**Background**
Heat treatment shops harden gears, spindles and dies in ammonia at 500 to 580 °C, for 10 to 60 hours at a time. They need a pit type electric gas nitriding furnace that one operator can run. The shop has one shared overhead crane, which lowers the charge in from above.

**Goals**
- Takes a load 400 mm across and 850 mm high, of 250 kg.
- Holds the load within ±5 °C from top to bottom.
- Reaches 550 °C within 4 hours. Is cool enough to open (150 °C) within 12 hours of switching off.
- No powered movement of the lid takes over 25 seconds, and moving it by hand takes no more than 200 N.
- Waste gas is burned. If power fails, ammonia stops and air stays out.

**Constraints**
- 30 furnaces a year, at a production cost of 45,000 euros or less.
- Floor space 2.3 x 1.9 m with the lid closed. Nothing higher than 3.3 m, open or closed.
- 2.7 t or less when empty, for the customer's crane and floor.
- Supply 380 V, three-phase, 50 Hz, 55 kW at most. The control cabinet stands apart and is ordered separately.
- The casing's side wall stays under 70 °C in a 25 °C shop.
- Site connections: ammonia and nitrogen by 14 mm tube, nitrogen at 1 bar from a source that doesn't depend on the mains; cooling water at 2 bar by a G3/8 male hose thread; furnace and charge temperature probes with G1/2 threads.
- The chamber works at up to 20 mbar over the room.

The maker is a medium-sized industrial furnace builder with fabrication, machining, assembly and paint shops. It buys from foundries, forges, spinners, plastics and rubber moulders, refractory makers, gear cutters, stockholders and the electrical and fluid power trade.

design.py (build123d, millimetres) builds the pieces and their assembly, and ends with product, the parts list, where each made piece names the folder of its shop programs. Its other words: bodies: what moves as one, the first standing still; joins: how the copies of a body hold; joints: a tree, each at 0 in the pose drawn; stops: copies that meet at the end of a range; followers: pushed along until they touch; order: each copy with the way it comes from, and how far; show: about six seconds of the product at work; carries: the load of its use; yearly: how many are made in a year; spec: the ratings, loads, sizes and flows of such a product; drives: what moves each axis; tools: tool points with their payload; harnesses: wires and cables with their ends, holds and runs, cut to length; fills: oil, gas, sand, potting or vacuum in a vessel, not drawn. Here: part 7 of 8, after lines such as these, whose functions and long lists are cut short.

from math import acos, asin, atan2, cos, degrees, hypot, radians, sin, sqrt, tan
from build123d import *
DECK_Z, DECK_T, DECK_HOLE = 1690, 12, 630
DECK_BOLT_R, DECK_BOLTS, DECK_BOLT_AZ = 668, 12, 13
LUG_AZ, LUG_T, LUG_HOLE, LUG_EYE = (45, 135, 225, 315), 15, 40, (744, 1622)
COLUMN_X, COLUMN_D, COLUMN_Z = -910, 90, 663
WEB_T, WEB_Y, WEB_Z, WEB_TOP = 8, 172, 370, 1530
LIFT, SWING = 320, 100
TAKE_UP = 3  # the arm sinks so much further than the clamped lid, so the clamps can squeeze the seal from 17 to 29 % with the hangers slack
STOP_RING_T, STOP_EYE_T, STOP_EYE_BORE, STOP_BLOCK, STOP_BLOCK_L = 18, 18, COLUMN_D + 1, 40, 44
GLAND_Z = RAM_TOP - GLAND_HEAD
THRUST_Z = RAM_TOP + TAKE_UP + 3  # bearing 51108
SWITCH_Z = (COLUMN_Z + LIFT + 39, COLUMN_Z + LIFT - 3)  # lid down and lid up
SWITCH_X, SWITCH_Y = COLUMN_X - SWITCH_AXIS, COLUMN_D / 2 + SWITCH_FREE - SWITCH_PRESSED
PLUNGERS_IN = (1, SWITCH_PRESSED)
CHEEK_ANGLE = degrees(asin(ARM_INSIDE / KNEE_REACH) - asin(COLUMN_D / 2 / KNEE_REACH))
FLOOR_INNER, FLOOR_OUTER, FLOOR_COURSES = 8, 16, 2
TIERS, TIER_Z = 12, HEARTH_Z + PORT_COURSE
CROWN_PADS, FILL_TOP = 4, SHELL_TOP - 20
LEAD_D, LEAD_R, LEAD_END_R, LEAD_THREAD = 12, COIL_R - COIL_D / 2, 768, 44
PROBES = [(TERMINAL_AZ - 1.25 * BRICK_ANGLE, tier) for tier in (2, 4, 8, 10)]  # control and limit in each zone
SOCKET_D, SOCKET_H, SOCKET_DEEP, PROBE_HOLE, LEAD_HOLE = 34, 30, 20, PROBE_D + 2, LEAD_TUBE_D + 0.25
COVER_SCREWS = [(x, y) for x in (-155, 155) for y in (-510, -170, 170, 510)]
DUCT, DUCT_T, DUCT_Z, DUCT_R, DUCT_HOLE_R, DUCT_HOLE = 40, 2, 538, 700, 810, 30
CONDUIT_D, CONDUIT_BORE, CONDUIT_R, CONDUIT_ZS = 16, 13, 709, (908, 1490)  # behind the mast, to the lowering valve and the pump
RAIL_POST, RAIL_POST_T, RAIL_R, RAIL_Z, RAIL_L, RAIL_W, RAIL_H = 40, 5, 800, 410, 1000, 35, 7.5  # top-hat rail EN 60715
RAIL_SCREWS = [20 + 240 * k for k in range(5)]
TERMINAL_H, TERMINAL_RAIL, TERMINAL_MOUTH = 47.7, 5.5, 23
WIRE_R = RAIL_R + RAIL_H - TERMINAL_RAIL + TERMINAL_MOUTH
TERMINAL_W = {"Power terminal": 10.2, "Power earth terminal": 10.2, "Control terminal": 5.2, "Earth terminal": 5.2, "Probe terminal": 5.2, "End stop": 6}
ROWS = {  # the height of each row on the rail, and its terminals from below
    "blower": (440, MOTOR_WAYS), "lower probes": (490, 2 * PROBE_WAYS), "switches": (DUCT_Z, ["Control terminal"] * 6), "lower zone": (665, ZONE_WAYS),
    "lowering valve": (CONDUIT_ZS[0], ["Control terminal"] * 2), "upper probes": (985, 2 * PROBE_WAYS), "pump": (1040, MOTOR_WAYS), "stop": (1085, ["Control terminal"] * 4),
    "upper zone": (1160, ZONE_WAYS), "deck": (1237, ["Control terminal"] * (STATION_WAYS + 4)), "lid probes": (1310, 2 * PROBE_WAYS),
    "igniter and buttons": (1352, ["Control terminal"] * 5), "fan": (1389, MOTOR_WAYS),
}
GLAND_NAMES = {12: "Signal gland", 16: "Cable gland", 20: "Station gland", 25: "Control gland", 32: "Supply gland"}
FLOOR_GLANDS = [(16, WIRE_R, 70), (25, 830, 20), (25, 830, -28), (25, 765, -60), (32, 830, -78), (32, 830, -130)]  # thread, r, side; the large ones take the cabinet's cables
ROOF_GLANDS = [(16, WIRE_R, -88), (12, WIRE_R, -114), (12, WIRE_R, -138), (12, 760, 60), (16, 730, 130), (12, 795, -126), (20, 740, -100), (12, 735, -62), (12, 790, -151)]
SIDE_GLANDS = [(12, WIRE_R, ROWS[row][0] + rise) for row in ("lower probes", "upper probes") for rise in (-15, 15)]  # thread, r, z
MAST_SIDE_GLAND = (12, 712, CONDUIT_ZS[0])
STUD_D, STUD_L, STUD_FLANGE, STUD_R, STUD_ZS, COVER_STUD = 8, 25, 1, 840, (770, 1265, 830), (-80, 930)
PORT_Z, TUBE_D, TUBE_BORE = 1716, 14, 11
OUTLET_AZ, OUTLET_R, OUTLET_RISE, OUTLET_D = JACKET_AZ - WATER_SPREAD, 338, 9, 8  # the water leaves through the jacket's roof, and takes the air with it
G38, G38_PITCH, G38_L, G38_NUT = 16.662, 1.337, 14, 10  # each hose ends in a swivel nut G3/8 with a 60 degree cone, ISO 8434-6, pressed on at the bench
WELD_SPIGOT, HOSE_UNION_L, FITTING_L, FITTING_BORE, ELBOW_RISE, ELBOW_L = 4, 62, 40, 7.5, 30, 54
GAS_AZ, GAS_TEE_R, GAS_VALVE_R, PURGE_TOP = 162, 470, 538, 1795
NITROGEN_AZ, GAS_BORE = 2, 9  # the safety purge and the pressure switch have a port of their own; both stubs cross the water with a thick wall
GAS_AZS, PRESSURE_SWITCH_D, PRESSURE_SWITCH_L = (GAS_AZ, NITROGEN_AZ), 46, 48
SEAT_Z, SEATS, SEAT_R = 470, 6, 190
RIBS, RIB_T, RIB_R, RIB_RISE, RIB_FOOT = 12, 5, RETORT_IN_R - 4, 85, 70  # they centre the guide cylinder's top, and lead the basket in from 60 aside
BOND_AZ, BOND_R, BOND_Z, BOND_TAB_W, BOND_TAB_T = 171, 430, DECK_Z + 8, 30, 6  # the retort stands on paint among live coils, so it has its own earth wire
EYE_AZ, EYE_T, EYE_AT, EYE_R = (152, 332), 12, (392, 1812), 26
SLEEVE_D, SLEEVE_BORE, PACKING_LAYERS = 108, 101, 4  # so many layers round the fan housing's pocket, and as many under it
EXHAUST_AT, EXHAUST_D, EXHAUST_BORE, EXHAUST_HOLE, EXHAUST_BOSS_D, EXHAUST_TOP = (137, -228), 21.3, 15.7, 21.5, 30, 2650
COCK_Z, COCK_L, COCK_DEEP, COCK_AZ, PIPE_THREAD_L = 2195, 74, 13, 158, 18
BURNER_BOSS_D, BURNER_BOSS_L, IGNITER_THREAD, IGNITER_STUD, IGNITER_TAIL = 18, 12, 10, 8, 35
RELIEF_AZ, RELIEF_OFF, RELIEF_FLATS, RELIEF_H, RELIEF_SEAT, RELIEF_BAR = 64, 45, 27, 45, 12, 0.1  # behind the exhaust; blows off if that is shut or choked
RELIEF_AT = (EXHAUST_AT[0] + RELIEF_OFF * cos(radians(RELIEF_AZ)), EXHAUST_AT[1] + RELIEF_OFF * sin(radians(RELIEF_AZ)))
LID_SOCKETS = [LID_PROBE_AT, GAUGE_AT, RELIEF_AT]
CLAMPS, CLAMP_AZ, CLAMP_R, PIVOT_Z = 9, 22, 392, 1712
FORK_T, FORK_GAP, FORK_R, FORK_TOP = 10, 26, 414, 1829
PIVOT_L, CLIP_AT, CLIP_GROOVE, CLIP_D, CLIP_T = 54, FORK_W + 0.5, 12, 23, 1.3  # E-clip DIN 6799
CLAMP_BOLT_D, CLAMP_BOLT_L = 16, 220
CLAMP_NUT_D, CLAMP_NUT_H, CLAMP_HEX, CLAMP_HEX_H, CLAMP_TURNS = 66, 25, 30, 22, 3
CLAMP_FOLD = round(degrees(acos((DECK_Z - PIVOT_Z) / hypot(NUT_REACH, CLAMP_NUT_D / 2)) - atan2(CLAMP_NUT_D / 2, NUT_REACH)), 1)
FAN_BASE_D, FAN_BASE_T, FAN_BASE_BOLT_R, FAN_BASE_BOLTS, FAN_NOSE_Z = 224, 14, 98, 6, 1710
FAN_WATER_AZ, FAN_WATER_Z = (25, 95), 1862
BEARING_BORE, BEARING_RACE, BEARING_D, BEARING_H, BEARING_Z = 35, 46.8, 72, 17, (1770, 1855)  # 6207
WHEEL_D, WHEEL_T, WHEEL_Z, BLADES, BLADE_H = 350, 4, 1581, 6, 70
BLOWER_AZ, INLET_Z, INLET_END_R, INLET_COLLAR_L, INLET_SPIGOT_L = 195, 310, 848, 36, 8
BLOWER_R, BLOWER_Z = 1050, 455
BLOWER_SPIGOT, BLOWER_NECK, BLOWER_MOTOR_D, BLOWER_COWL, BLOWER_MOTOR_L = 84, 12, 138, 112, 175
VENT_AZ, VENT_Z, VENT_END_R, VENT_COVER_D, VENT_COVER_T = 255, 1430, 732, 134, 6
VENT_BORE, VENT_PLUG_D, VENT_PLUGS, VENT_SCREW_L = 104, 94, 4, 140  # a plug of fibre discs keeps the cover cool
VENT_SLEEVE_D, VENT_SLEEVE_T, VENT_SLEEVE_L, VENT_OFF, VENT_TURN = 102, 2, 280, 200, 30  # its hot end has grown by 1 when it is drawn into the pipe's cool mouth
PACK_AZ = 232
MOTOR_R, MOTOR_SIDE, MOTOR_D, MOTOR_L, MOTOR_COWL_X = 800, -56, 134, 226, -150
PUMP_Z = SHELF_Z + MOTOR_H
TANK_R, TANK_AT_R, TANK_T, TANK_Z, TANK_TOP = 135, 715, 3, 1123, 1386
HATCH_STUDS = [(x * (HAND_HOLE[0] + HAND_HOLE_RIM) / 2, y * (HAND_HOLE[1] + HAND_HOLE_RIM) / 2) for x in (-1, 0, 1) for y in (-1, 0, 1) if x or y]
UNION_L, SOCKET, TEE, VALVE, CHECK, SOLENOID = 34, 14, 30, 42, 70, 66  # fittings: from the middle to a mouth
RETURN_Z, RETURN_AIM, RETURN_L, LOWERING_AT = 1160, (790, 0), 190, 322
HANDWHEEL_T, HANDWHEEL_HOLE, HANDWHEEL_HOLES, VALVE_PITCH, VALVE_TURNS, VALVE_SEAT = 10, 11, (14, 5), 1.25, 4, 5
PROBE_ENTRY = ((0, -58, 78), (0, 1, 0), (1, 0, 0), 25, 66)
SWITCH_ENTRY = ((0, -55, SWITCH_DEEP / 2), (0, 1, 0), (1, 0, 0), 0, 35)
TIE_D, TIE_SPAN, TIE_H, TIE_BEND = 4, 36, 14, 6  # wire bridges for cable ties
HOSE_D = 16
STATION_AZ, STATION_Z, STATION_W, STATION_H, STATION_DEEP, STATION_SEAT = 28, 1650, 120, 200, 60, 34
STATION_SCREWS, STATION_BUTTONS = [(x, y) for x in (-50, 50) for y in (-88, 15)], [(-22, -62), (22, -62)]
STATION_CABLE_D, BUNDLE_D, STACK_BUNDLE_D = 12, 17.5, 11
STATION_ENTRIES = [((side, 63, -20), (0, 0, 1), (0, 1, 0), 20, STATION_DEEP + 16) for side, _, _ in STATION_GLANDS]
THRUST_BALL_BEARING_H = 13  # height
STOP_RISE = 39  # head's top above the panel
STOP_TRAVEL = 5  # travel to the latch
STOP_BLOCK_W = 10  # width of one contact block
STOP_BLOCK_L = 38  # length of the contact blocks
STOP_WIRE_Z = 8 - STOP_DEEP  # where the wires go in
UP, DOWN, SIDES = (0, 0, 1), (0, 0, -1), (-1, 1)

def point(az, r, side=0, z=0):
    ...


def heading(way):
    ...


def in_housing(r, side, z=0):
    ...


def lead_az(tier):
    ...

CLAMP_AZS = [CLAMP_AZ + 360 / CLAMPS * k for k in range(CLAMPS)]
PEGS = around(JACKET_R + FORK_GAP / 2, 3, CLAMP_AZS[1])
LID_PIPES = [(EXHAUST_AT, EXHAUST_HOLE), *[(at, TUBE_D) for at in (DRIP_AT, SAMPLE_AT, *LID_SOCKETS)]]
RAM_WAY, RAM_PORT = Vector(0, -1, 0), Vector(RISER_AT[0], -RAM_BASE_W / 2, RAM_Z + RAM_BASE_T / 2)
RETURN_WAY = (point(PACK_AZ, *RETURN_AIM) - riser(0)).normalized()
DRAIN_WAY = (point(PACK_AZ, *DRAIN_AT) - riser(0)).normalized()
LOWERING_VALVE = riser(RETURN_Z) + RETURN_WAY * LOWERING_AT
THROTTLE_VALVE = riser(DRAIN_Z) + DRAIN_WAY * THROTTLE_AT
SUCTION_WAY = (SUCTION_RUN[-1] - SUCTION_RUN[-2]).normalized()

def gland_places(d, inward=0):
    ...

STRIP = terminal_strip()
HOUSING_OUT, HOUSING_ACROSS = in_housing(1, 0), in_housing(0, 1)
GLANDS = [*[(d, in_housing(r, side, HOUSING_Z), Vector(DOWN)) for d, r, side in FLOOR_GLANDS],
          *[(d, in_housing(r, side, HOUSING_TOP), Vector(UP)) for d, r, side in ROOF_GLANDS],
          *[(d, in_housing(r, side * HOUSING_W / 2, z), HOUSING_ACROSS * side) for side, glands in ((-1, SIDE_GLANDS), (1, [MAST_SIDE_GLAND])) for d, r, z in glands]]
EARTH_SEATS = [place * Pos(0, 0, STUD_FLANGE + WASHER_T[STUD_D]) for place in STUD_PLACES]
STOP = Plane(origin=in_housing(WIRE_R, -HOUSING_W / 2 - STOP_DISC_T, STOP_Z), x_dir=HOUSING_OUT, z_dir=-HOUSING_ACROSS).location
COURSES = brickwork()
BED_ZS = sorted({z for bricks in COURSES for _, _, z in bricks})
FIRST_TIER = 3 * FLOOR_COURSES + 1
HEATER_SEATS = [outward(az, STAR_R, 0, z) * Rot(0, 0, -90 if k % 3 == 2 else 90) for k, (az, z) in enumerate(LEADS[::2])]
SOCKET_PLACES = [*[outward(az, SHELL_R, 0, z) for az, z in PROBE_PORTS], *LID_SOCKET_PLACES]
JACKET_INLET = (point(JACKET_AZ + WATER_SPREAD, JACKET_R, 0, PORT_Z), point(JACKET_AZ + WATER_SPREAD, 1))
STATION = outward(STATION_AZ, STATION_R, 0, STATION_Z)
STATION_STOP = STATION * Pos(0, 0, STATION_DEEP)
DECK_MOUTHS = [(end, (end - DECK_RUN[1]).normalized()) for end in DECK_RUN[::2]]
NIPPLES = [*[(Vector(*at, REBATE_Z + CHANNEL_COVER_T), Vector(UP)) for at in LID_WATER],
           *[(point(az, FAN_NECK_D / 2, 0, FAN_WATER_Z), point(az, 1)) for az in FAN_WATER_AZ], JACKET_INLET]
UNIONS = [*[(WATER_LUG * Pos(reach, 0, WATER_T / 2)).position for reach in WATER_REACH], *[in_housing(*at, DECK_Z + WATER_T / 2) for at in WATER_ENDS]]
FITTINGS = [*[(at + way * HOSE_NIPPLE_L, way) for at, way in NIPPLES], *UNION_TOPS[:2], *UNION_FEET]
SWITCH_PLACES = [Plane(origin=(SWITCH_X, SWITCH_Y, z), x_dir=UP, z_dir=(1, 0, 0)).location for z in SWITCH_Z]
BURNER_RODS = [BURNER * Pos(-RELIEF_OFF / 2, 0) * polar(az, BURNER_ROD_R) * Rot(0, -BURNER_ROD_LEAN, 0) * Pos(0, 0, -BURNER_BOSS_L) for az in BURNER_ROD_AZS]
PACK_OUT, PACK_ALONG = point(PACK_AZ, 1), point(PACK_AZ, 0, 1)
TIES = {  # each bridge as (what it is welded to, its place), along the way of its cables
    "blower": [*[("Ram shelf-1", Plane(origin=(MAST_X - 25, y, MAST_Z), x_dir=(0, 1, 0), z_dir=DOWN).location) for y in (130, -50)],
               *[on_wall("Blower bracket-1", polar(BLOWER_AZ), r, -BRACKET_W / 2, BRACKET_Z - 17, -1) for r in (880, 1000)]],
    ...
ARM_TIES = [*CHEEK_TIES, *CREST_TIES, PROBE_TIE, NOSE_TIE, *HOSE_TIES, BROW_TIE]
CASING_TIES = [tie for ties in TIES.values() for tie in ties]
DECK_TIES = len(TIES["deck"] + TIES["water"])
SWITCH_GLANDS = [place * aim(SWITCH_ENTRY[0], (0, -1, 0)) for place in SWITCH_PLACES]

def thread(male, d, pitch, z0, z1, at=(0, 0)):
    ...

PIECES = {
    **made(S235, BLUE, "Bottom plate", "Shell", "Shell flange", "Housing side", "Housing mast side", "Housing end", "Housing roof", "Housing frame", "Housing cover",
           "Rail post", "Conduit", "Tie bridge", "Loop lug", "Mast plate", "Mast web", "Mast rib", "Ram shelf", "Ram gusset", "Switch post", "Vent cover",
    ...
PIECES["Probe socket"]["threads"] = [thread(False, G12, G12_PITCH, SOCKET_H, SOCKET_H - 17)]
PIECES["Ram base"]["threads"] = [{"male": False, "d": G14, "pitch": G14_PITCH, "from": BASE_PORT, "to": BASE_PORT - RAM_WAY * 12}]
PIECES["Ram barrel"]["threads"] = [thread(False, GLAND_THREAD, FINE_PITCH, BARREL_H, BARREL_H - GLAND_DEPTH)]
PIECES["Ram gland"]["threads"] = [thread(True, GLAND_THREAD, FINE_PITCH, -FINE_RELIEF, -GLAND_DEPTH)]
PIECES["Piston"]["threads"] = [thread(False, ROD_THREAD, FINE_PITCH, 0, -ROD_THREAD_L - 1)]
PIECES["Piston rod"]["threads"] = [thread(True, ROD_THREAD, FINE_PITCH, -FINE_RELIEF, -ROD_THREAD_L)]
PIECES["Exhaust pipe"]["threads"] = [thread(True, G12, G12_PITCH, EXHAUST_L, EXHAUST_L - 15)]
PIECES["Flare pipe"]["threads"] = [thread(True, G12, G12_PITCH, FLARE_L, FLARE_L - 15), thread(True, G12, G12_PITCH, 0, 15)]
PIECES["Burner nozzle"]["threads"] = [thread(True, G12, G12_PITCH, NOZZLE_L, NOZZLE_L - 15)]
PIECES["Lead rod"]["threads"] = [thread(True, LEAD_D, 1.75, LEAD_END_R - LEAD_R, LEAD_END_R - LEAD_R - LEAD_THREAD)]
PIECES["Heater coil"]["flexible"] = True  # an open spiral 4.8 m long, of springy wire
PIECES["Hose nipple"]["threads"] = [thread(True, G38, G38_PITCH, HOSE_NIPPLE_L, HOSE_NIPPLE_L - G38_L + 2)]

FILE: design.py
PIECES["Hose union"]["threads"] = [thread(True, G38, G38_PITCH, side * HOSE_UNION_L / 2, side * (HOSE_UNION_L / 2 - G38_L + 2)) for side in SIDES]


# Bodies and joins

def one(*names):
    return [name if name[-1].isdigit() else f"{name}-1" for name in names]


def many(name, count, first=1):
    return [f"{name}-{k}" for k in range(first, first + count)]


def joined(how, host, *names):
    return [[name, *one(host), how] for name in one(*names)]


def chain(how, *names):
    return [[a, b, how] for a, b in zip(one(*names), one(*names[1:]))]


CLAMP_NUMBERS = range(1, CLAMPS + 1)
COILS = many("Heater coil", TIERS // 2)
PACKINGS = [*many("Lid packing", PACKING_LAYERS), *many("Plug packing", PACKING_LAYERS)]
JOISTS, SKIDS = ([*many(f"Long {name}", 2), *many(f"Short {name}", 2)] for name in ("joist", "skid"))
PROBE_PIPES, TOP_SOCKETS = many("Probe pipe", len(LID_SOCKETS)), many("Probe socket", len(LID_SOCKETS), len(PROBES) + 1)
BELLOWS = dict(zip(one("Exhaust pipe", "Drip pipe", "Sample pipe", *PROBE_PIPES), one("Exhaust bellows", *many("Pipe bellows", len(LID_PIPES) - 1))))
GAUGE_PARTS = ["Gauge case", "Gauge dial", "Gauge pointer"]
HOUSING_WALLS = ["Housing end", "Housing roof", "Housing side", "Housing mast side"]
BEDS = [*many("Floor bed", FLOOR_COURSES), *many("Wall bed", len(BED_ZS) - FLOOR_COURSES)]
BODIES = {
    "frame": one("Shell"),
    "ram": one("Piston", "Piston rod", "Piston set screw", "Piston seal", "Thrust race", "Thrust balls"),  # the balls go round at half the lid's swing
    "lid": one("Column", "Thrust washer", *many("Arm cheek", 2), "Arm yoke", "Arm bulkhead", "Arm top", "Hanger bridge", *many("Hanger lug", 2), *many("Hanger boss", 3),
               *many("Hanger rod", 3), *many("Hanger nut", 9), *many("Hanger washer", 3), "Handle", "Handle plug", "Handle cap", "Button bracket", "Button box", *many("Button screw", 2),
               *many("Arm tie bridge", len(ARM_TIES)), "Arm loop lug", "Loop gland-2", "Loop gland nut-2",
               "Lid plate", "Lid ring", "Lid baffle", "Plug wall", "Plug floor", *PACKINGS, "Fan sleeve", "Sleeve floor", "Shaft tube", *many("Lid fork", 2 * CLAMPS), "Deflector",
               *many("Deflector stay", 3), "Exhaust pipe", "Exhaust boss", "Exhaust cock", "Flare pipe", "Drip pipe", "Dripper", "Sample pipe", "Sample cock", *PROBE_PIPES,
               "Exhaust trap", "Burner nozzle", "Burner floor", "Burner shroud", *many("Burner boss", 2), "Igniter", "Flame probe", "Relief pipe", "Relief arrester", "Relief nozzle",
               "Channel cover", "Lid breather", *BELLOWS.values(), *many("Deflector bolt", 3), *many("Deflector tab washer", 3),
               *many("Hose nipple", 4), *many("Hose union", 2), *many("Hose fitting", 4), *many("Hose fitting", 4, 6),
               *TOP_SOCKETS, *many("Port seal", len(LID_SOCKETS)), "Lid thermocouple", *GAUGE_PARTS, "Relief valve", "Water lug",
               "Fan housing", *many("Fan baffle", 2), "Fan jacket", "Fan flange", "Fan housing cap", "Fan O-ring", "Motor O-ring", *many("Fan housing bolt", FAN_BASE_BOLTS),
               *many("Lip seal", 2), "Carbon bush", *many("Bearing outer", 2), "Bearing sleeve", "Bearing spacer", "Fan motor", *many("Fan motor bolt", 4),
               *many("Fan housing lock washer", FAN_BASE_BOLTS), *many("Fan motor lock washer", 4)),
    "fan wheel": one("Fan shaft", "Fan motor shaft", *many("Bearing inner", 2), "Fan key", "Fan hub", "Fan disc", *many("Fan blade", BLADES), "Fan washer", "Fan nut", "Fan split pin"),
    "pump rotor": one("Pump motor shaft", "Coupling", *many("Coupling screw", 2), "Pump shaft"),
    "blower wheel": one("Blower wheel"),
    "vent cover": one("Vent cover", "Vent sleeve", "Vent screw", *many("Vent nut", 2), *many("Vent plug", VENT_PLUGS), "Vent washer"),
    "exhaust lever": one("Exhaust lever"),
    "throttle spindle": one("Throttle spindle"),
    "lowering spindle": one("Lowering spindle", "Stirrup", "Valve stem", "Handwheel"),
    "stop head": one("Emergency stop head"),
    "station stop head": one("Station stop head"),
    **{f"switch plunger {k}": [f"Switch plunger-{k}"] for k in (1, 2)},
    **{f"swing bolt {k}": [f"Swing bolt-{k}"] for k in CLAMP_NUMBERS},
    **{f"clamp nut {k}": [f"Clamp nut-{k}"] for k in CLAMP_NUMBERS},
}

def mortar_joints():
    """Each brick is stuck to the bed under it, and to the next one where that lies on it."""
    joints = joined("glue", "Bottom plate", BEDS[0])
    for name, _, z in sum(COURSES, []):
        level = BED_ZS.index(z)
        hearth = level == FLOOR_COURSES - 1 and not name.startswith("Outer")
        joints += [[name, bed, "glue"] for bed in BEDS[level:level + (1 if hearth else 2)]]
    return joints


JOINS = [
    # Arc welds of the casing
    *joined("weld", "Bottom plate", "Base ring", *JOISTS, "Shell"),
    *[join for name in SKIDS for join in joined("weld", name, "Base ring", *JOISTS)],
    *joined("weld", "Shell", "Rim", "Shell flange", *many("Lifting lug", 4), *many("Probe socket", 4), *HOUSING_WALLS, *many("Mast web", 2),
            "Mast rib", "Air pipe", "Vent pipe", "Blower bracket", "Bracket gusset", "Pump shelf", *many("Shelf gusset", 2), "Tank wall", "Tank floor", "Stem guide"),
    *joined("weld", "Rim", *many("Lifting lug", 4)),
    *joined("weld", "Top plate", *many("Retort peg", len(PEGS)), "Station bracket", "Deck conduit", "Water bracket"),
    *joined("press", "Deck conduit", *many("Deck conduit bush", 2)),
    *joined("weld", "Housing frame", *HOUSING_WALLS),
    *joined("weld", "Housing mast side", "Cable duct"),
    *joined("weld", "Rail post", "Housing end", "Housing roof"),
    *[join for conduit in many("Conduit", 2) for join in joined("weld", conduit, *many("Mast web", 2))],
    *[[bush, conduit, "press"] for bush, conduit in zip(many("Conduit bush", 4), 2 * many("Conduit", 2))],
    *joined("weld", "Housing side", *many("Earth stud", 3)),
    *joined("weld", "Housing cover", "Earth stud-4"),
    *joined("weld", "Mast plate", "Earth stud-6"),
    *[[f"{name}-{k}", host, "weld"] for name, ties in (("Tie bridge", CASING_TIES), ("Arm tie bridge", ARM_TIES)) for k, (host, _) in enumerate(ties, 1)],
    *joined("weld", "Housing roof", "Loop lug"),
    *joined("weld", "Arm cheek-2", "Arm loop lug", "Water lug"),
    *joined("weld", "Water lug", *many("Hose union", 2)),
    *joined("weld", "Water bracket", *many("Hose union", 2, 3)),
    *joined("weld", "Mast plate", *many("Mast web", 2), "Mast rib", "Ram shelf", *many("Ram gusset", 2), *many("Collar pad", 2), *many("Buffer lug", 2), "Switch stay"),
    *joined("weld", "Switch post", "Switch stay"),
    *joined("weld", "Ram shelf", *many("Ram gusset", 2), "Ram pad", "Switch post"),
    *joined("weld", "Blower bracket", "Bracket end", "Bracket gusset"),
    *joined("weld", "Air pipe", "Inlet collar"),
    *joined("weld", "Pump shelf", *many("Shelf gusset", 2)),
    *joined("weld", "Tank wall", "Tank floor", "Latch boss"),
    *joined("weld", "Tank lid", "Tank lid tab"),
    *joined("weld", "Tank floor", "Drain boss", *many("Hatch stud", len(HATCH_STUDS))),
    *joined("weld", "Vent pipe", "Vent boss"),
    *joined("weld", "Vent cover", "Vent sleeve"),
    *joined("clamp", "Terminal rail", *many("End stop", 2 * len(ROWS))),
    # Lining and heaters; glue is refractory mortar, and the blankets are also tied on with wire
    *mortar_joints(),
    *chain("glue", "Wall brick", "Fibre blanket", "Middle blanket", "Outer blanket"),
    *chain("glue", "Crown brick", *many("Crown pad", CROWN_PADS)),
    *joined("rests", "Bottom plate", "Backfill"),
    *[[f"Lead tube-{k}", f"{name}-{k}", "glue"] for k in range(1, TIERS + 1) for name in ("Lead brick", "Lead packing")],
    *[[sleeve, socket, "weld"] for sleeve, socket in zip(many("Probe sleeve", len(PROBES)), many("Probe socket", len(PROBES)))],
    *[[COILS[tier // 2], f"Lead rod-{tier + 1}", "weld"] for tier in range(TIERS)],
    # Each coil lies on every shelf brick that it passes, of which every other one is named
    *[[COILS[tier // 2], name, "rests"] for tier in range(TIERS) for name, _, _ in COURSES[FIRST_TIER + tier][1::2]],
    # Retort and basket, argon-arc welded
    *joined("weld", "Retort tube", "Retort dish", "Retort flange", "Jacket floor", "Jacket baffle", *many("Retort bracket", SEATS), *many("Gas pipe", 2)),
    *joined("weld", "Retort flange", "Jacket wall", *many("Retort eye", 2), "Water pipe"),
    *joined("weld", "Jacket wall", "Jacket floor", *many("Pivot lug", 2 * CLAMPS), "Hose nipple-5", *many("Gas pipe", 2)),
    *joined("weld", "Earth tab", "Jacket floor", "Earth stud-5"),
    *joined("press", "Retort flange", "Lid seal"),
    *joined("rests", "Top plate", "Jacket floor"),
    *[[name, seat, "rests"] for name in one("Guide cylinder", "Basket floor") for seat in many("Retort bracket", SEATS)],
    *joined("weld", "Basket wall", "Basket floor"),
    *joined("weld", "Guide cylinder", *many("Guide rib", RIBS)),
    # Lid and fan. Ring and plate have one seam, in the open corner of the ring's bore; the forks tie their rims, and nothing is welded in the slot between them
    *joined("weld", "Lid plate", "Lid ring", "Fan sleeve", *many("Lid fork", 2 * CLAMPS), *many("Hanger boss", 3), "Exhaust pipe", "Exhaust boss", "Drip pipe", "Sample pipe",
            *PROBE_PIPES, *TOP_SOCKETS),
    *joined("weld", "Lid ring", "Lid baffle", "Channel cover", "Plug wall", *many("Lid fork", 2 * CLAMPS)),
    *joined("weld", "Channel cover", *many("Hose nipple", 2)),
    *joined("weld", "Sleeve floor", "Fan sleeve", "Shaft tube"),
    *joined("weld", "Plug floor", "Plug wall", "Shaft tube", *many("Deflector stay", 3), *BELLOWS.values()),
    *[[sleeve, pipe, "weld"] for pipe, sleeve in BELLOWS.items()],
    *joined("weld", "Burner floor", "Burner nozzle", "Burner shroud", *many("Burner boss", 2)),
    *joined("weld", "Fan housing", *many("Fan baffle", 2), "Fan jacket", "Fan housing cap"),
    *joined("weld", "Fan jacket", "Fan flange", "Fan housing cap", *many("Hose nipple", 2, 3)),
    *joined("weld", "Fan disc", "Fan hub", *many("Fan blade", BLADES)),
    *joined("press", "Fan housing", *many("Lip seal", 2), "Carbon bush"),
    *joined("press", "Fan shaft", *many("Bearing inner", 2)),
    # Lift
    *joined("weld", "Ram base", "Ram barrel"),
    *joined("weld", "Stop ring", "Stop web", "Stop block", "Groove guard"),
    *joined("weld", "Stop eye", "Stop web"),
    *joined("press", "Ram gland", "Wiper"),
    *joined("press", "Piston", "Piston seal"),  # stretched into its groove
    *joined("press", "Piston rod", "Thrust race"),
    *joined("press", "Lower collar", *many("Collar bush", 2)),
    *joined("press", "Upper collar", *many("Collar bush", 2, 3)),
    *[join for cheek in many("Arm cheek", 2) for join in joined("weld", cheek, "Column", "Arm yoke", "Arm top")],
    *joined("weld", "Arm top", "Column", "Arm bulkhead"),
    *joined("weld", "Arm yoke", "Arm bulkhead", "Hanger bridge", *many("Hanger lug", 2), "Handle"),
    *joined("weld", "Handle", "Button bracket"),
    *[[washer, seat, "rests"] for washer, seat in zip(many("Hanger washer", 3), one("Hanger bridge", *many("Hanger lug", 2)))],
    *joined("press", "Handle", "Handle plug", "Handle cap"),
    *joined("press", "Pump motor", "Pump motor cowl"),  # pushed on, and held by the motor's own three screws
    # Pipework; crimp is the cutting ring of a compression fitting, solder a torch braze
    *chain("crimp", "Gas pipe", "Gas tee", "Gas nipple", "Gas valve"),
    *chain("crimp", "Gas tee", "Purge pipe", "Purge valve"),
    *chain("crimp", "Gas pipe-2", "Gas tee-2", "Gas nipple-2", "Nitrogen valve", "Gas nipple-4", "Nitrogen flow switch"),
    *chain("crimp", "Gas tee-2", "Gas nipple-3", "Pressure switch"),
    *chain("crimp", "Water pipe", "Flow switch"),
    *chain("crimp", "Relief valve", "Relief pipe", "Relief arrester", "Relief nozzle"),
    *chain("crimp", "Drip pipe", "Dripper"),
    *chain("crimp", "Sample pipe", "Sample cock"),
    *chain("crimp", "Ram union", "Ram pipe", "Oil tee-1", "Link pipe", "Oil tee-2", "Check pipe", "Check valve", "Pressure pipe", "Tube union-2"),
    *chain("crimp", "Oil tee-1", "Throttle pipe", "Throttle valve", "Solenoid pipe", "Solenoid valve", "Drain pipe"),
    *chain("crimp", "Oil tee-2", "Lowering pipe", "Lowering valve", "Return pipe"),
    *chain("crimp", "Tube union-1", "Suction pipe", "Strainer"),
    *joined("solder", "Tank wall", "Return pipe", "Suction pipe"),
    *joined("solder", "Tank boss", "Tank floor", "Drain pipe"),
    *chain("weld", "Lowering spindle", "Stirrup", "Valve stem", "Handwheel"),
]


# Joints and drives

def joint(name, kind, on, moves, at, axis, travel=None, **more):
    return {"name": name, "type": kind, "on": on, "moves": moves, "at": at, "axis": axis, **({"range": travel} if travel else {}), **more}


NUTS_SLACK = {f"nut {k}": 360 * CLAMP_TURNS for k in CLAMP_NUMBERS}
CLAMPS_DOWN = {f"clamp {k}": CLAMP_FOLD for k in CLAMP_NUMBERS}
VENT_OPEN = {"vent.turn": VENT_TURN, "vent.slide": VENT_OFF}
JOINTS = [
    joint("lift", "slide", "frame", "ram", (COLUMN_X, 0, GLAND_Z), UP, [-TAKE_UP, LIFT], after={**NUTS_SLACK, **CLAMPS_DOWN}),
    # It swings anywhere in SWING_BAND, not only at the very top
    joint("swing", "hinge", "ram", "lid", (COLUMN_X, 0, THRUST_Z + THRUST_BALL_BEARING_H / 2), UP, [0, SWING], after={**NUTS_SLACK, **CLAMPS_DOWN, "lift": LIFT}),
    joint("fan", "hinge", "lid", "fan wheel", (0, 0, BEARING_Z[1]), UP),
    joint("pump", "hinge", "frame", "pump rotor", point(PACK_AZ, MOTOR_R, MOTOR_SIDE, PUMP_Z), PACK_ALONG),
    joint("blower", "hinge", "frame", "blower wheel", point(BLOWER_AZ, BLOWER_R, BLOWER_COWL, BLOWER_Z), point(BLOWER_AZ, 0, 1)),
    joint("vent", "turn-slide", "frame", "vent cover", point(VENT_AZ, VENT_END_R, 0, VENT_Z), point(VENT_AZ, 1), {"turn": [0, VENT_TURN], "slide": [0, VENT_OFF]},
          after={"vent.turn": VENT_TURN}, holds_by=one("Vent pin", "Vent sleeve")),
    # The cock's own seats hold the lever, and its own lugs end the quarter turn
    joint("exhaust cock", "hinge", "lid", "exhaust lever", (*EXHAUST_AT, COCK_Z), point(COCK_AZ, -1), [0, 90], holds_by=one("Exhaust cock", "Exhaust lever")),
    joint("throttle", "screw", "frame", "throttle spindle", THROTTLE_VALVE, UP, [-180 * VALVE_TURNS, 180 * VALVE_TURNS], pitch=VALVE_PITCH),
    joint("lowering valve", "screw", "frame", "lowering spindle", LOWERING_VALVE, UP, [0, 360 * VALVE_TURNS], pitch=VALVE_PITCH),
    # The button's own spring and latch hold the head, and a twist lets it go
    joint("emergency stop", "slide", "frame", "stop head", (STOP * Pos(0, 0, STOP_RISE)).position, HOUSING_ACROSS, [0, STOP_TRAVEL],
          holds_by=one("Emergency stop body", "Emergency stop head")),
    joint("station stop", "slide", "frame", "station stop head", (STATION_STOP * Pos(0, 0, STOP_RISE)).position, point(STATION_AZ, -1), [0, STOP_TRAVEL],
          holds_by=one("Station box", "Station stop head")),
    *[joint(name, "slide", "frame", f"switch plunger {k + 1}", (COLUMN_X, SWITCH_Y - 8, SWITCH_Z[k]), (0, 1, 0), [-PLUNGERS_IN[k], 6 - PLUNGERS_IN[k]])
      for k, name in enumerate(("lid down switch", "lid up switch"))],
    *[joint(f"clamp {k}", "hinge", "frame", f"swing bolt {k}", point(az, CLAMP_R, 0, PIVOT_Z), point(az, 0, 1), [0, CLAMP_FOLD], after={f"nut {k}": 360 * CLAMP_TURNS}, holds_by="hand")
      for k, az in zip(CLAMP_NUMBERS, CLAMP_AZS)],
    *[joint(f"nut {k}", "screw", f"swing bolt {k}", f"clamp nut {k}", point(az, CLAMP_R, 0, FORK_TOP), UP, [0, 180 * (PIVOT_Z + CLAMP_BOLT_L + 1 - FORK_TOP)], pitch=2, comes_out=True)
      for k, az in zip(CLAMP_NUMBERS, CLAMP_AZS)],
]
DRIVES = [
    {"joint": "lift", "by": one("Ram barrel", "Piston"), "rated": 7000, "peak": 8000, "speed": 17, "brake": True},  # 16 bar at the relief valve; the brake is the check valve
    {"joint": "fan", "by": one("Fan motor", "Fan motor shaft"), "rated": 5.1, "peak": 11, "speed": 8400},
    {"joint": "pump", "by": one("Pump motor", "Pump motor shaft"), "rated": 2.58, "peak": 5.5, "speed": 8220},
    {"joint": "blower", "by": one("Blower motor", "Blower wheel"), "rated": 1.26, "peak": 2.8, "speed": 16800},
]


# Order of assembly

def put(way, travel, *names):
    return {"put": [name if name[0] == "@" else one(name)[0] for name in names], "from": way, "travel": travel}


def in_turn(way, travel, *names):
    return [put(way, travel, name) for name in names]


def led(path, *names):
    return {"put": [name if name[0] == "@" else one(name)[0] for name in names], "path": path}


def group(name, first, *steps):
    return {"group": name, "steps": [{"put": one(*first)}, *steps]}


def lay(level):
    """A bed of mortar, and the rings of bricks on it."""
    return [put(UP, DECK_Z, BEDS[level]), *[put(UP, DECK_Z, *[name for name, _, _ in bricks]) for bricks in COURSES if bricks[0][2] == BED_ZS[level]]]


def fit_element(k):
    """Its two lead rods are welded on at the bench. From inside the finished pit they are pushed out through their tubes, and the limp spiral is fed into its troughs."""
    rods = [led([out(lead_az(tier)) * -(LEAD_R + LEAD_END_R) / 2, (0, 0, DECK_Z)], f"Lead rod-{tier + 1}") for tier in (2 * k, 2 * k + 1)]
    return [*rods, {"put": [COILS[k]], "in_place": "threaded"}]


def out(az):
    return point(az, 1)


def bridges(name, ties):
    """Each is lifted off its wall, and taken away outward or upward."""
    return [led([Plane(place).z_dir * 20, (0, 0, 200) if "Arm" in host else out(heading(place.position)) * 600], f"{name}-{k}") for k, (host, place) in enumerate(ties, 1)]


WEST, EAST = (-1, 0, 0), (1, 0, 0)
EARTH_STACK = ("Earth washer", "Earth lock washer", "Earth nut")
FITTING_WAYS = [*2 * [[(0, 0, 900)]], *[[(0, 0, 100), point(az, 900)] for az in FAN_WATER_AZ], *3 * [[(0, 0, 1000)]], *4 * [[(-400, 0, 0)]]]
CASING_STEPS = [
    group("base", ["Bottom plate"], put(DOWN, 100, *JOISTS), put(DOWN, 100, "Base ring"), put(DOWN, 50, *SKIDS)),
    {"put": ["@base"]},
    *in_turn(UP, 100, "Shell", "Rim", "Shell flange"),
    *[put(out(az), 100, f"Lifting lug-{k + 1}") for k, az in enumerate(LUG_AZ)],
    *[put(out(az), 100, f"Probe socket-{k + 1}") for k, (az, _) in enumerate(PROBES)],
    *in_turn(HOUSING_OUT, 250, *HOUSING_WALLS),
    put(HOUSING_OUT, 100, *many("Earth stud", 3)),
    *in_turn(HOUSING_OUT, 250, "Rail post", "Housing frame", "Cable duct"),
    put(WEST, 300, "Mast rib", *many("Mast web", 2)),
    put((0, -1, 0), 900, *many("Conduit", 2)),
    put(WEST, 300, "Mast plate"),
    put(UP, 50, "Earth stud-6"),
    put(WEST, 300, "Ram shelf"),
    put(WEST, 300, "Ram pad", *many("Collar pad", 2), *many("Buffer lug", 2), "Switch stay"),
    put(WEST, 300, *many("Ram gusset", 2), "Switch post"),
    *in_turn(out(BLOWER_AZ), 500, "Bracket gusset", "Blower bracket", "Bracket end"),
    group("tank floor", ["Tank floor"], put(DOWN, 50, "Drain boss", *many("Hatch stud", len(HATCH_STUDS)))),
    *in_turn(PACK_OUT, 250, "@tank floor", "Tank wall", "Latch boss", *many("Shelf gusset", 2), "Pump shelf", "Stem guide"),
    *bridges("Tie bridge", CASING_TIES[:-DECK_TIES]),
    put(UP, 300, "Loop lug"),
    *[led([(0, side * 30, 0), (-300, 0, 0)], *many("Conduit bush", 2, 2 * k + 1)) for k, side in enumerate(SIDES)],
]
LINING_STEPS = [
    *[step for level in range(FLOOR_COURSES + 1) for step in lay(level)],
    # The blankets are wrapped round the brickwork as it rises, and slit to pass the air pipes, which are welded in before painting
    *in_turn(UP, DECK_Z, "Fibre blanket", "Middle blanket", "Outer blanket"),
    *[step for tier in range(TIERS) for step in (*lay(FLOOR_COURSES + 1 + tier), *in_turn(out(lead_az(tier)), 600, f"Lead packing-{tier + 1}", f"Lead tube-{tier + 1}"))],
    *lay(-2),
    *in_turn(out(BLOWER_AZ), 800, "Air pipe", "Inlet collar"),
    group("vent pipe", ["Vent pipe"], put(DOWN, 30, "Vent boss")),
    put(out(VENT_AZ), 500, "@vent pipe"),
    *[put(out(az), 300, f"Probe sleeve-{k + 1}") for k, (az, _) in enumerate(PROBES)],
    *lay(-1),
    {"put": one("Backfill"), "in_place": "poured"},
    *[step for k in range(len(COILS)) for step in fit_element(k)],
    *[put(out(lead_az(row)), 600, *many(name, TIERS)[row::2]) for name in ("Terminal washer", "Terminal nut") for row in (0, 1)],
    put(out(lead_az(1)), 200, *many("Star bar", 2)),
    *[put(out(lead_az(row)), 200, *names[row::2]) for names in (many("Terminal lock washer", TIERS), many("Terminal nut", TIERS, TIERS + 1)) for row in (0, 1)],
    group("top plate", ["Top plate"], put(UP, 200, *many("Retort peg", len(PEGS)), "Station bracket", "Deck conduit", "Water bracket"),
          put(UP, 200, *many("Hose union", 2, 3), *many("Tie bridge", len(CASING_TIES))[-DECK_TIES:]),
          *[led([way * 20, (0, 0, 50)], f"Deck conduit bush-{k}") for k, (_, way) in enumerate(DECK_MOUTHS, 1)]),
    *in_turn(UP, 200, *many("Crown pad", CROWN_PADS), "@top plate"),
    put(UP, 50, *many("Top plate bolt", DECK_BOLTS)),
]
RETORT_STEPS = [
    group("retort", ["Retort tube"], put(DOWN, 200, *many("Retort bracket", SEATS)), put(DOWN, 50, "Retort dish"),
          *in_turn(UP, 150, "Jacket floor", "Jacket baffle", "Jacket wall", "Retort flange"), *[put(out(az), 200, f"Gas pipe-{k}") for k, az in enumerate(GAS_AZS, 1)],
          put(JACKET_INLET[1], 100, "Hose nipple-5"), put(out(OUTLET_AZ), 100, "Water pipe"),
          *[put(out(az), 100, *many("Pivot lug", 2, 2 * k + 1)) for k, az in enumerate(CLAMP_AZS)],
          *[put(out(az), 100, f"Retort eye-{k + 1}") for k, az in enumerate(EYE_AZ)],
          put(out(BOND_AZ), 100, "Earth tab"), put(UP, 200, *many("Swing bolt", CLAMPS)),
          *[step for k, az in zip(CLAMP_NUMBERS, CLAMP_AZS) for step in (led([point(az, 0, -PIVOT_L - 4), point(az, 100)], f"Pivot pin-{k}"), put(out(az), 100, f"Pin clip-{k}"))],
          put(UP, 200, "Earth stud-5")),
    put(UP, DECK_Z, "@retort"),
    group("guide", ["Guide cylinder"], put(UP, 100, *many("Guide rib", RIBS))),
    put(UP, DECK_Z, "@guide"),
    group("basket", ["Basket floor"], put(UP, 50, "Basket wall")),
    put(UP, DECK_Z, "@basket"),
    put(UP, 250, "Lid seal"),
    *[put(UP, 250, *many(name, 2, 5)) for name in EARTH_STACK],
    *in_turn(out(GAS_AZ), 450, "Gas tee", "Gas nipple", "Gas valve"),
    *in_turn(UP, 250, "Purge pipe", "Purge valve"),
    *in_turn(out(NITROGEN_AZ), 450, "Gas tee-2", "Gas nipple-2", "Nitrogen valve", "Gas nipple-4", "Nitrogen flow switch"),
    *[led([point(NITROGEN_AZ, 0, 20), (0, 0, 300)], name) for name in ("Gas nipple-3", "Pressure switch")],
    led([out(OUTLET_AZ) * 20, (0, 0, 300)], "Flow switch"),
    put(out(STATION_AZ), 150, "Station box", "Station stop head"),
    put(out(STATION_AZ), 150, *many("Station screw", len(STATION_SCREWS))),
]
LID_STEPS = [
    group("fan shaft", ["Fan shaft"], put(DOWN, 350, "Bearing inner-1", "Bearing outer-1"), put(UP, 120, "Bearing sleeve"), put(UP, 60, "Bearing inner-2", "Bearing outer-2")),
    group("fan drive", ["Fan housing"], *[put(out(sum(FAN_WATER_AZ) / 2 + 180 * k), 30, f"Fan baffle-{k + 1}") for k in (0, 1)],
          *in_turn(UP, 200, "Fan jacket", "Fan flange", "Fan housing cap"), *[put(NIPPLES[k][1], 100, f"Hose nipple-{k + 1}") for k in (2, 3)],
          *in_turn(DOWN, 70, *many("Lip seal", 2), "Carbon bush"), put(UP, 420, "@fan shaft"), put(UP, 50, "Bearing spacer", "Motor O-ring"), put(UP, 60, "Fan motor", "Fan motor shaft"),
          *[led([(0, 0, -27), point(45 + 90 * k, 90)], f"Fan motor {name}-{k + 1}") for k in range(4) for name in ("lock washer", "bolt")]),
    group("impeller", ["Fan hub"], put(UP, 40, "Fan disc"), put(DOWN, 100, *many("Fan blade", BLADES))),
    *[group(pipe.lower(), [pipe], put(DOWN, 120, sleeve)) for pipe, sleeve in BELLOWS.items()],
    group("lid", ["Lid ring"], *in_turn(UP, 150, "Lid baffle", "Channel cover", *many("Hose nipple", 2), "Lid plate"),
          *in_turn(DOWN, 250, "Fan sleeve", "Sleeve floor", "Shaft tube", "Plug wall", *PACKINGS),
          *in_turn(DOWN, 650, *[f"@{pipe.lower()}" for pipe in BELLOWS], "Plug floor"), put(DOWN, 50, *many("Deflector stay", 3)),
          put(UP, 400, "Exhaust boss", *TOP_SOCKETS, *many("Hanger boss", 3), *many("Lid fork", 2 * CLAMPS)), put(UP, 400, "Lid breather"),
          *in_turn(UP, 700, "Fan O-ring", "@fan drive"), put(EAST, 450, "Fan key"),
          *[led([(0, 0, 32), point(360 / FAN_BASE_BOLTS * k, 50), (0, 0, 400)], f"Fan housing {name}-{k + 1}") for k in range(FAN_BASE_BOLTS) for name in ("lock washer", "bolt")],
          *in_turn(DOWN, 120, "@impeller", "Fan washer", "Fan nut"), put(EAST, 450, "Fan split pin"), put(DOWN, 120, "Deflector"),
          *[put(DOWN, 50, *many(name, 3)) for name in ("Deflector tab washer", "Deflector bolt")],
          put(UP, 400, "Exhaust cock", "Exhaust lever"), put(UP, 500, *many("Port seal", len(LID_SOCKETS))), put(UP, 400, *GAUGE_PARTS),
          put(UP, 800, "Flare pipe", "Dripper", "Sample cock", "Lid thermocouple", "Relief valve", *many("Hanger rod", 3)),
          put(UP, 600, *many("Hanger nut", 3))),
    put(UP, 500, "@lid"),
    put(UP, 600, *many("Clamp nut", CLAMPS)),
]
LIFT_STEPS = [
    group("gland", ["Ram gland"], put(UP, 40, "Wiper")),
    group("piston", ["Piston"], put(DOWN, 40, "Piston seal"), put(UP, 40, "Piston rod"), put(EAST, 40, "Piston set screw")),
    group("ram", ["Ram base"], *in_turn(UP, 450, "Ram barrel", "@piston", "@gland"), put(UP, 40, "Thrust race", "Thrust balls", "Thrust washer"), put(RAM_WAY, 60, "Ram union")),
    put(WEST, 300, "@ram"),
    led([(0, 0, 500), (-400, 0, 0)], *many("Ram bolt", 4)),
    group("stop ring", ["Stop ring"], put(DOWN, 50, "Stop block", "Groove guard"), *in_turn(UP, 50, "Stop web", "Stop eye")),
    *[step for k, name in enumerate(("Lower collar", "Upper collar")) for step in (
        group(name.lower(), [name], put(DOWN, 50, f"Collar bush-{2 * k + 1}"), put(UP, 50, f"Collar bush-{2 * k + 2}"), *in_turn(WEST, 300, *["@stop ring"][k:], f"Grease nipple-{k + 1}")),
        put(WEST, 400, f"@{name.lower()}"), put(WEST, 400, *many("Collar bolt", 4, 4 * k + 1)))],
    *[step for k, side in enumerate(SIDES) for step in (
        group(f"buffer {k + 1}", [f"Swing buffer-{k + 1}"], *in_turn((0, side, 0), 60, *many("Buffer nut", 2, 2 * k + 1))), led([(0, 0, -60), (0, -900, 0)], f"@buffer {k + 1}"))],
    group("arm", ["Column"], put(UP, 350, *many("Arm cheek", 2)), *in_turn(UP, 150, "Arm yoke", "Arm bulkhead", "Hanger bridge", *many("Hanger lug", 2), "Arm top"),
          put(out(90 + CHEEK_ANGLE), 100, "Arm loop lug", "Water lug"), put(UP, 400, *many("Hose union", 2)),
          *bridges("Arm tie bridge", ARM_TIES),
          put(EAST, 50, "Handle"), *in_turn(UP, 80, "Button bracket", "Button box"), put(UP, 60, *many("Button screw", 2)), put(EAST, 40, "Handle plug"),
          put((0, -1, 0), 250, "Handle cap")),
    put(UP, 1800, "@arm"),  # it comes down swung aside, and is swung in where the tongue meets the cross groove; the turn is left out
    put(UP, 350, *many("Hanger washer", 3)),
    *[put(UP, 350, *many("Hanger nut", 3, first)) for first in (4, 7)],
    group("burner", ["Burner floor"], put(UP, 200, "Burner nozzle", "Burner shroud"), put(DOWN, 200, *many("Burner boss", 2)),
          *[put(-Plane(place).z_dir, 250, name) for place, name in zip(BURNER_RODS, ("Igniter", "Flame probe"))]),
    *in_turn(UP, 700, "Exhaust trap", "Relief pipe", "Relief arrester", "@burner", "Relief nozzle"),
    *[step for k in (1, 2) for step in (
        group(f"switch {k}", [f"Switch plate-{k}"], put(EAST, 50, f"Limit switch-{k}", f"Switch plunger-{k}"), put(EAST, 50, *many("Switch screw", 2, 2 * k - 1))),
        led([(0, 100, 0), (-300, 0, 0)], f"@switch {k}"))],
    *[led([(40, 0, 0), (0, 80, 0), (-350, 0, 0)], *many(f"Switch plate {name}", 4)) for name in ("washer", "bolt")],
    put(WEST, 300, *many("Switch plate washer", 4, 5)),
    put(WEST, 300, *many("Switch plate nut", 4)),
    # The fittings come pressed onto their hoses
    *[led([way * 15, *away], f"Hose fitting-{k}") for k, ((_, way), away) in enumerate(zip(FITTINGS, FITTING_WAYS), 1)],
    put(UP, 1000, "Hose elbow"),
]
PIPING_STEPS = [
    led([RAM_WAY * 20, (-400, 0, 0)], "Ram pipe"),
    *[led([(0, 0, 20), (-400, 0, 0)], name) for name in ("Oil tee-1", "Link pipe", "Oil tee-2", "Check pipe", "Check valve")],
    *[led([DRAIN_WAY * 20, PACK_OUT * 300], *names) for names in (["Throttle pipe"], ["Throttle valve", "Throttle spindle"], ["Solenoid pipe"], ["Solenoid valve"])],
    led([DRAIN_WAY * 20, (0, 0, -20), PACK_OUT * 300], "Drain pipe"),
    led([(0, 0, TANK_TOP - TANK_Z + 30), PACK_OUT * 300], "Tank boss"),
    led([SUCTION_WAY * -140, PACK_OUT * 300], "Suction pipe"),
    *[led([RETURN_WAY * 20, PACK_OUT * 300], *names) for names in (["Lowering pipe"], ["Lowering valve", "Lowering spindle"])],
    led([RETURN_WAY * (RETURN_L - 20), (0, 0, TANK_TOP - RETURN_Z + 30), PACK_OUT * 300], "Return pipe"),
    led([(0, 0, 16), PACK_ALONG * -110, PACK_OUT * 300], "Pressure pipe"),
    led([(0, 0, 15), PACK_OUT * 300], "Stirrup"),
    *in_turn(UP, 600, "Valve stem", "Handwheel"),
    group("pump", ["Pump bracket"], put(-PACK_ALONG, 60, "Pump", "Pump shaft"), *[put(PACK_ALONG, 80, *many(name, 2)) for name in ("Pump lock washer", "Pump screw")],
          put(-PACK_ALONG, 40, *many("Tube union", 2))),
    led([PACK_ALONG * 16, PACK_OUT * 250], "@pump"),
    *[led([(0, 0, 24), PACK_OUT * 250], *many(name, 2)) for name in ("Pump bracket lock washer", "Pump bracket bolt")],
    led([PACK_ALONG * 14, PACK_OUT * 250], "Coupling"),
    led([PACK_ALONG * 14, PACK_OUT * 250], "Pump motor", "Pump motor cowl", "Pump motor shaft"),
    led([(0, 0, -34), PACK_OUT * 250], *many("Motor bolt", 4)),
    *[led([(0, 0, 12), PACK_OUT * 100], f"{name}-2", f"{name}-4") for name in ("Motor lock washer", "Motor nut")],
    *[led([(0, 0, 12), PACK_OUT * -22, PACK_ALONG * 400], f"{name}-1", f"{name}-3") for name in ("Motor lock washer", "Motor nut")],
    put(UP, 40, *many("Coupling screw", 2)),
    led([SUCTION_WAY * (SOCKET + 1), (0, 0, -90), PACK_OUT * 300], "Strainer"),
    *[led([(0, 0, -30), PACK_OUT * 300], *names) for names in (["Hatch gasket"], ["Tank hatch"], *[many(name, len(HATCH_STUDS)) for name in ("Hatch lock washer", "Hatch nut")])],
    led([(0, 0, -30), PACK_OUT * 300], "Drain plug"),
    group("tank lid", ["Tank lid"], put(DOWN, 30, "Tank lid tab")),
    *in_turn(PACK_OUT, 250, "@tank lid", "Tank latch"),
]
TERMINAL_STEPS = [
    *[step for d, name in GLAND_NAMES.items() for k, (at, way) in enumerate((gland[1:] for gland in GLANDS if gland[0] == d), 1)
      for step in (led([way * (40 if way.Z else 10), HOUSING_OUT * 300], f"{name}-{k}"), led([way * -30, HOUSING_ACROSS * at.dot(HOUSING_ACROSS) / -8, HOUSING_OUT * 300], f"{name} nut-{k}"))],
    led([HOUSING_ACROSS * -35, HOUSING_OUT * 200], "Grommet"),
    put((0, 1, 0), 400, *many("Switch gland", 2)),
    put(UP, 800, *many("Loop gland", 2)),
    led([(0, 0, -20), (-300, 0, 0)], *many("Loop gland nut", 2)),
    put(HOUSING_OUT, 200, "Terminal rail"),
    put(HOUSING_OUT, 200, *many("Rail screw", len(RAIL_SCREWS))),
    # Terminals and end stops snap onto the rail from the front
    *[led([(0, 0, RAIL_Z + RAIL_L + 7 - z), HOUSING_OUT * 200], name) for name, _, z in STRIP],
    *[led([HOUSING_ACROSS * 35, HOUSING_OUT * 200], *many(name, 3)) for name in EARTH_STACK],
    put(-HOUSING_ACROSS, 100, "Emergency stop disc"),
    put(-HOUSING_ACROSS, 100, "Emergency stop body", "Emergency stop head"),
    *[led([HOUSING_ACROSS * 35, HOUSING_OUT * 200], name) for name in ("Emergency stop nut", "Emergency stop contacts")],
]
FINAL_STEPS = [
    put(out(BLOWER_AZ), 450, "Blower casing", "Blower motor", "Blower cowl", "Blower wheel"),
    *[led([(0, 0, 27), point(BLOWER_AZ, 0, side * 15), point(BLOWER_AZ, 350)], *many("Blower bolt", 4)[k::2]) for k, side in enumerate(SIDES)],
    *[led([(0, 0, -40), point(BLOWER_AZ, 350)], *many(name, 4)) for name in ("Blower lock washer", "Blower nut")],
    group("vent cover", ["Vent cover"], put(-out(VENT_AZ), 50, "Vent sleeve")),
    group("vent", ["Vent screw"], *in_turn(out(VENT_AZ), 320, "Vent washer", *many("Vent plug", VENT_PLUGS), "Vent nut", "@vent cover", "Vent nut-2")),
    put(out(VENT_AZ), 450, "@vent"),
    led([(0, 0, -20), out(VENT_AZ) * 200], "Vent pin"),
    *[put(out(az), 500, f"Thermocouple-{k + 1}") for k, (az, _) in enumerate(PROBES)],
    group("cover", ["Housing cover"], *in_turn(-HOUSING_OUT, 40, *[f"{name}-4" for name in ("Earth stud", *EARTH_STACK)])),
    put(HOUSING_OUT, 100, "@cover"),
    put(HOUSING_OUT, 100, *many("Cover screw", len(COVER_SCREWS))),
]


# Wiring

def terminals(row, side, first=0, count=None):
    """Ferrules in neighbouring terminals of a row, on one side of the rail."""
    ways = [(name, z) for name, where, z in STRIP if where == row][1:-1][first:][:count]
    at = in_housing(WIRE_R, side * TERMINAL_H / 2, (ways[0][1] + ways[-1][1]) / 2)
    return {"on": ways[len(ways) // 2][0], "by": "ferrule", "at": at, "out": HOUSING_ACROSS * side, "row": UP, "pitch": TERMINAL_W["Control terminal"]}


def lug(copy, d, seat):
    return {"on": copy, "by": f"ring M{d}", "at": seat.position, "out": Plane(seat).x_dir, "row": Plane(seat).z_dir}


def entry_axis(place, entry):
    return Plane(place * Plane(origin=entry[0], z_dir=entry[1], x_dir=entry[2]).location)


def unit_end(copy, place, entry):
    axis = entry_axis(place, entry)
    return {"on": copy, "by": "screw", "at": axis.origin + axis.z_dir * entry[-1], "out": -axis.z_dir, "row": axis.x_dir, "pitch": 7}


def unit_grip(copy, place, entry):
    axis = entry_axis(place, entry)
    return {"by": copy, "at": axis.origin + axis.z_dir * 8, "along": axis.z_dir}


def gland(copy, place):
    return {"by": copy, "at": (place * Pos(0, 0, 8)).position, "along": Plane(place).z_dir}


def housing_gland(entry):
    """The gland that stands at that entry of the floor's, the roof's or a side's list."""
    d = entry[0]
    k = [other for other in (*FLOOR_GLANDS, *ROOF_GLANDS, *SIDE_GLANDS, MAST_SIDE_GLAND) if other[0] == d].index(entry)
    return gland(f"{GLAND_NAMES[d]}-{k + 1}", gland_places(d)[k])


def tie(bridge, d, side=0):
    """A cable of that diameter lies on the bridge's bar, or to one side of it."""
    name, ties = ("Arm tie bridge", ARM_TIES) if bridge in ARM_TIES else ("Tie bridge", CASING_TIES)
    off = (TIE_D + d) / 2 + 0.2
    return {"tie": f"{name}-{ties.index(bridge) + 1}", "at": (bridge[1] * Pos(0, side * off, TIE_H + off * (not side))).position, "along": Plane(bridge[1]).x_dir}


def cable(kind, d, cores, start="start", end="end"):
    return {"kind": kind, "d": d, "from": start, "to": end, "cores": [[net, str(pin), str(pin), colour, amps] for pin, (net, colour, amps) in enumerate(cores, 1)]}


def line(name, *way, **carried):
    """A harness without branches: its way is the first end, then lengths, points and holds in turn, and the other end."""
    holds = {f"hold {k}": item for k, item in enumerate((item for item in way[1:-1] if isinstance(item, dict)), 1)}
    names = iter(holds)
    run = ["start", *[next(names) if isinstance(item, dict) else item for item in way[1:-1]], "end"]
    return {"name": name, "after": LAST_UNIT, "ends": {"start": way[0], "end": way[-1]}, "holds": holds, "runs": [run], **carried}


def motor_cores(name, amps):
    return [*[(f"{name} {phase}", colour, amps) for phase, colour in PHASES], ("PE", "green-yellow", 0)]


def pair(name, amps):
    return [(name, "brown", amps), ("0V", "blue", amps)]

def probe_cores(name):
    return [(f"{name} +", "green", 0.001), (f"{name} -", "white", 0.001), (f"{name} screen", "grey", 0)]


def zone_wires(zone, row):
    z = ROWS[row][0]
    ways = [[280, in_housing(800, -70, z - 70), in_housing(785, -85, z - 150)], [185, in_housing(790, -97, z)], [175, in_housing(790, -105, z + 14)]]
    return [*[line(f"{row} {phase}".capitalize(), terminals(row, -1, k, 1), *ways[k], lug(f"Lead rod-{6 * zone + 2 * k + 1}", LEAD_D, HEATER_SEATS[3 * zone + k]),
                   wires=[[f"{row} {phase}", "start.1", "end.1", f"10 mm2 {colour} silicone 600 V", 34]]) for k, (phase, colour) in enumerate(PHASES)],
            line(f"{row} earth".capitalize(), terminals(row, -1, 3, 1), 175, lug(f"Earth stud-{zone + 1}", STUD_D, EARTH_SEATS[zone]), wires=[EARTH_WIRE])]


def probe_line(k):
    row, limit = ("lower probes", "upper probes")[k // 2], k % 2
    name, probe = f"{row[:5]} {('control', 'limit')[limit]} probe", (f"Thermocouple-{k + 1}", SOCKET_PLACES[k] * Pos(0, 0, SOCKET_H), PROBE_ENTRY)
    return line(name.capitalize(), terminals(row, -1, 3 * limit, 3), 155, housing_gland(SIDE_GLANDS[k]), 470 if limit else 410, unit_grip(*probe), 56, unit_end(*probe),
                cables=[cable(*PROBE_CABLE, probe_cores(name))])


def switch_line(k, name, cables):
    """The first switch is the upper one."""
    side = 2 * k - 1
    low, high = (tie(bridge, PAIR_CABLE[1], side) for bridge in TIES["switches"])
    duct = [in_housing(r, across, DUCT_Z - 3.2 * side) for r, across in ((DUCT_HOLE_R, 150), (DUCT_HOLE_R, 172), (835, 198), (880, 195))]
    return line(name, terminals("switches", 1, 2 - 2 * k, 4 - 2 * k), 460, *duct, low, 275, high, 150 if k else 190, gland(f"Switch gland-{k + 1}", SWITCH_GLANDS[k]),
                41, unit_end(f"Limit switch-{k + 1}", SWITCH_PLACES[k], SWITCH_ENTRY) | {"pitch": 4}, cables=cables)


def stop_wires(k, name, nets):
    """To the lower or the upper ends of the emergency stop's two contacts."""
    side = SIDES[k]
    end = {"on": "Emergency stop contacts-1", "by": "ferrule", "at": (STOP * Pos(0, side * STOP_BLOCK_L / 2, STOP_WIRE_Z)).position, "out": (0, 0, side),
           "row": HOUSING_OUT, "pitch": STOP_BLOCK_W}
    return line(name, terminals("stop", -1, 2 * k, 2), 125, end, wires=[[net, f"start.{pin}", f"end.{pin}", "0.75 mm2 blue silicone 600 V", 0.1] for pin, net in enumerate(nets, 1)])


def hose_end(k):
    """The numbered straight fitting, on its nipple or union."""
    seats = [*many("Hose nipple", len(NIPPLES)), *many("Hose union", 2), *many("Hose union", len(UNIONS))]
    at, way = FITTINGS[k - 1]
    return {"on": seats[k - 1], "drawn": f"Hose fitting-{k}", "by": "fitting", "at": at + way * FITTING_L, "out": way}


def water_hose(name, *way):
    return line(name, *way, cables=[{"kind": "black EPDM water hose", "d": HOSE_D, "from": "start", "to": "end"}])


def through_conduit(z):
    return [(-CONDUIT_R, y, z) for y in (WEB_Y + 10, 0, -WEB_Y - 10)]


def station_end(k):
    """The last stretch of a cable, from one of the station's glands to its terminals."""
    entry = ("Station box-1", STATION, STATION_ENTRIES[k])
    return unit_grip(*entry), 66, unit_end(*entry) | {"pitch": 5}


def lead(copy, az, r, side, z):
    return {"on": copy, "by": "lead", "at": point(az, r, side, z), "out": out(az)}


def contact(name):
    return [cable(*PAIR_CABLE, [("+24V", "brown", 0.1), (name, "blue", 0.1)])]


def signals(*nets):
    return [cable(f"{len(nets)}x0.5 cable", PAIR_CABLE[1], [(net, colour, 0.3 if net == "+24V" else 0.1) for net, colour in zip(nets, ("brown", "black", "white", "blue"))])]


def on_stack(pipe, z):
    return {"tie": f"{pipe}-1", "at": Vector(*RELIEF_AT, z) + point(RELIEF_AZ, (TUBE_D + STACK_BUNDLE_D) / 2 + 0.2), "along": UP}


def burner_lead(copy, place):
    return {"on": copy, "by": "lead", "at": (place * Pos(0, 0, -IGNITER_TAIL)).position, "out": -Plane(place).z_dir}


# Each ring lug goes on before the lock washer and nut that the order has already fitted
LAST_UNIT = f"Thermocouple-{len(PROBES)}"
PHASES = [("U", "brown"), ("V", "black"), ("W", "grey")]
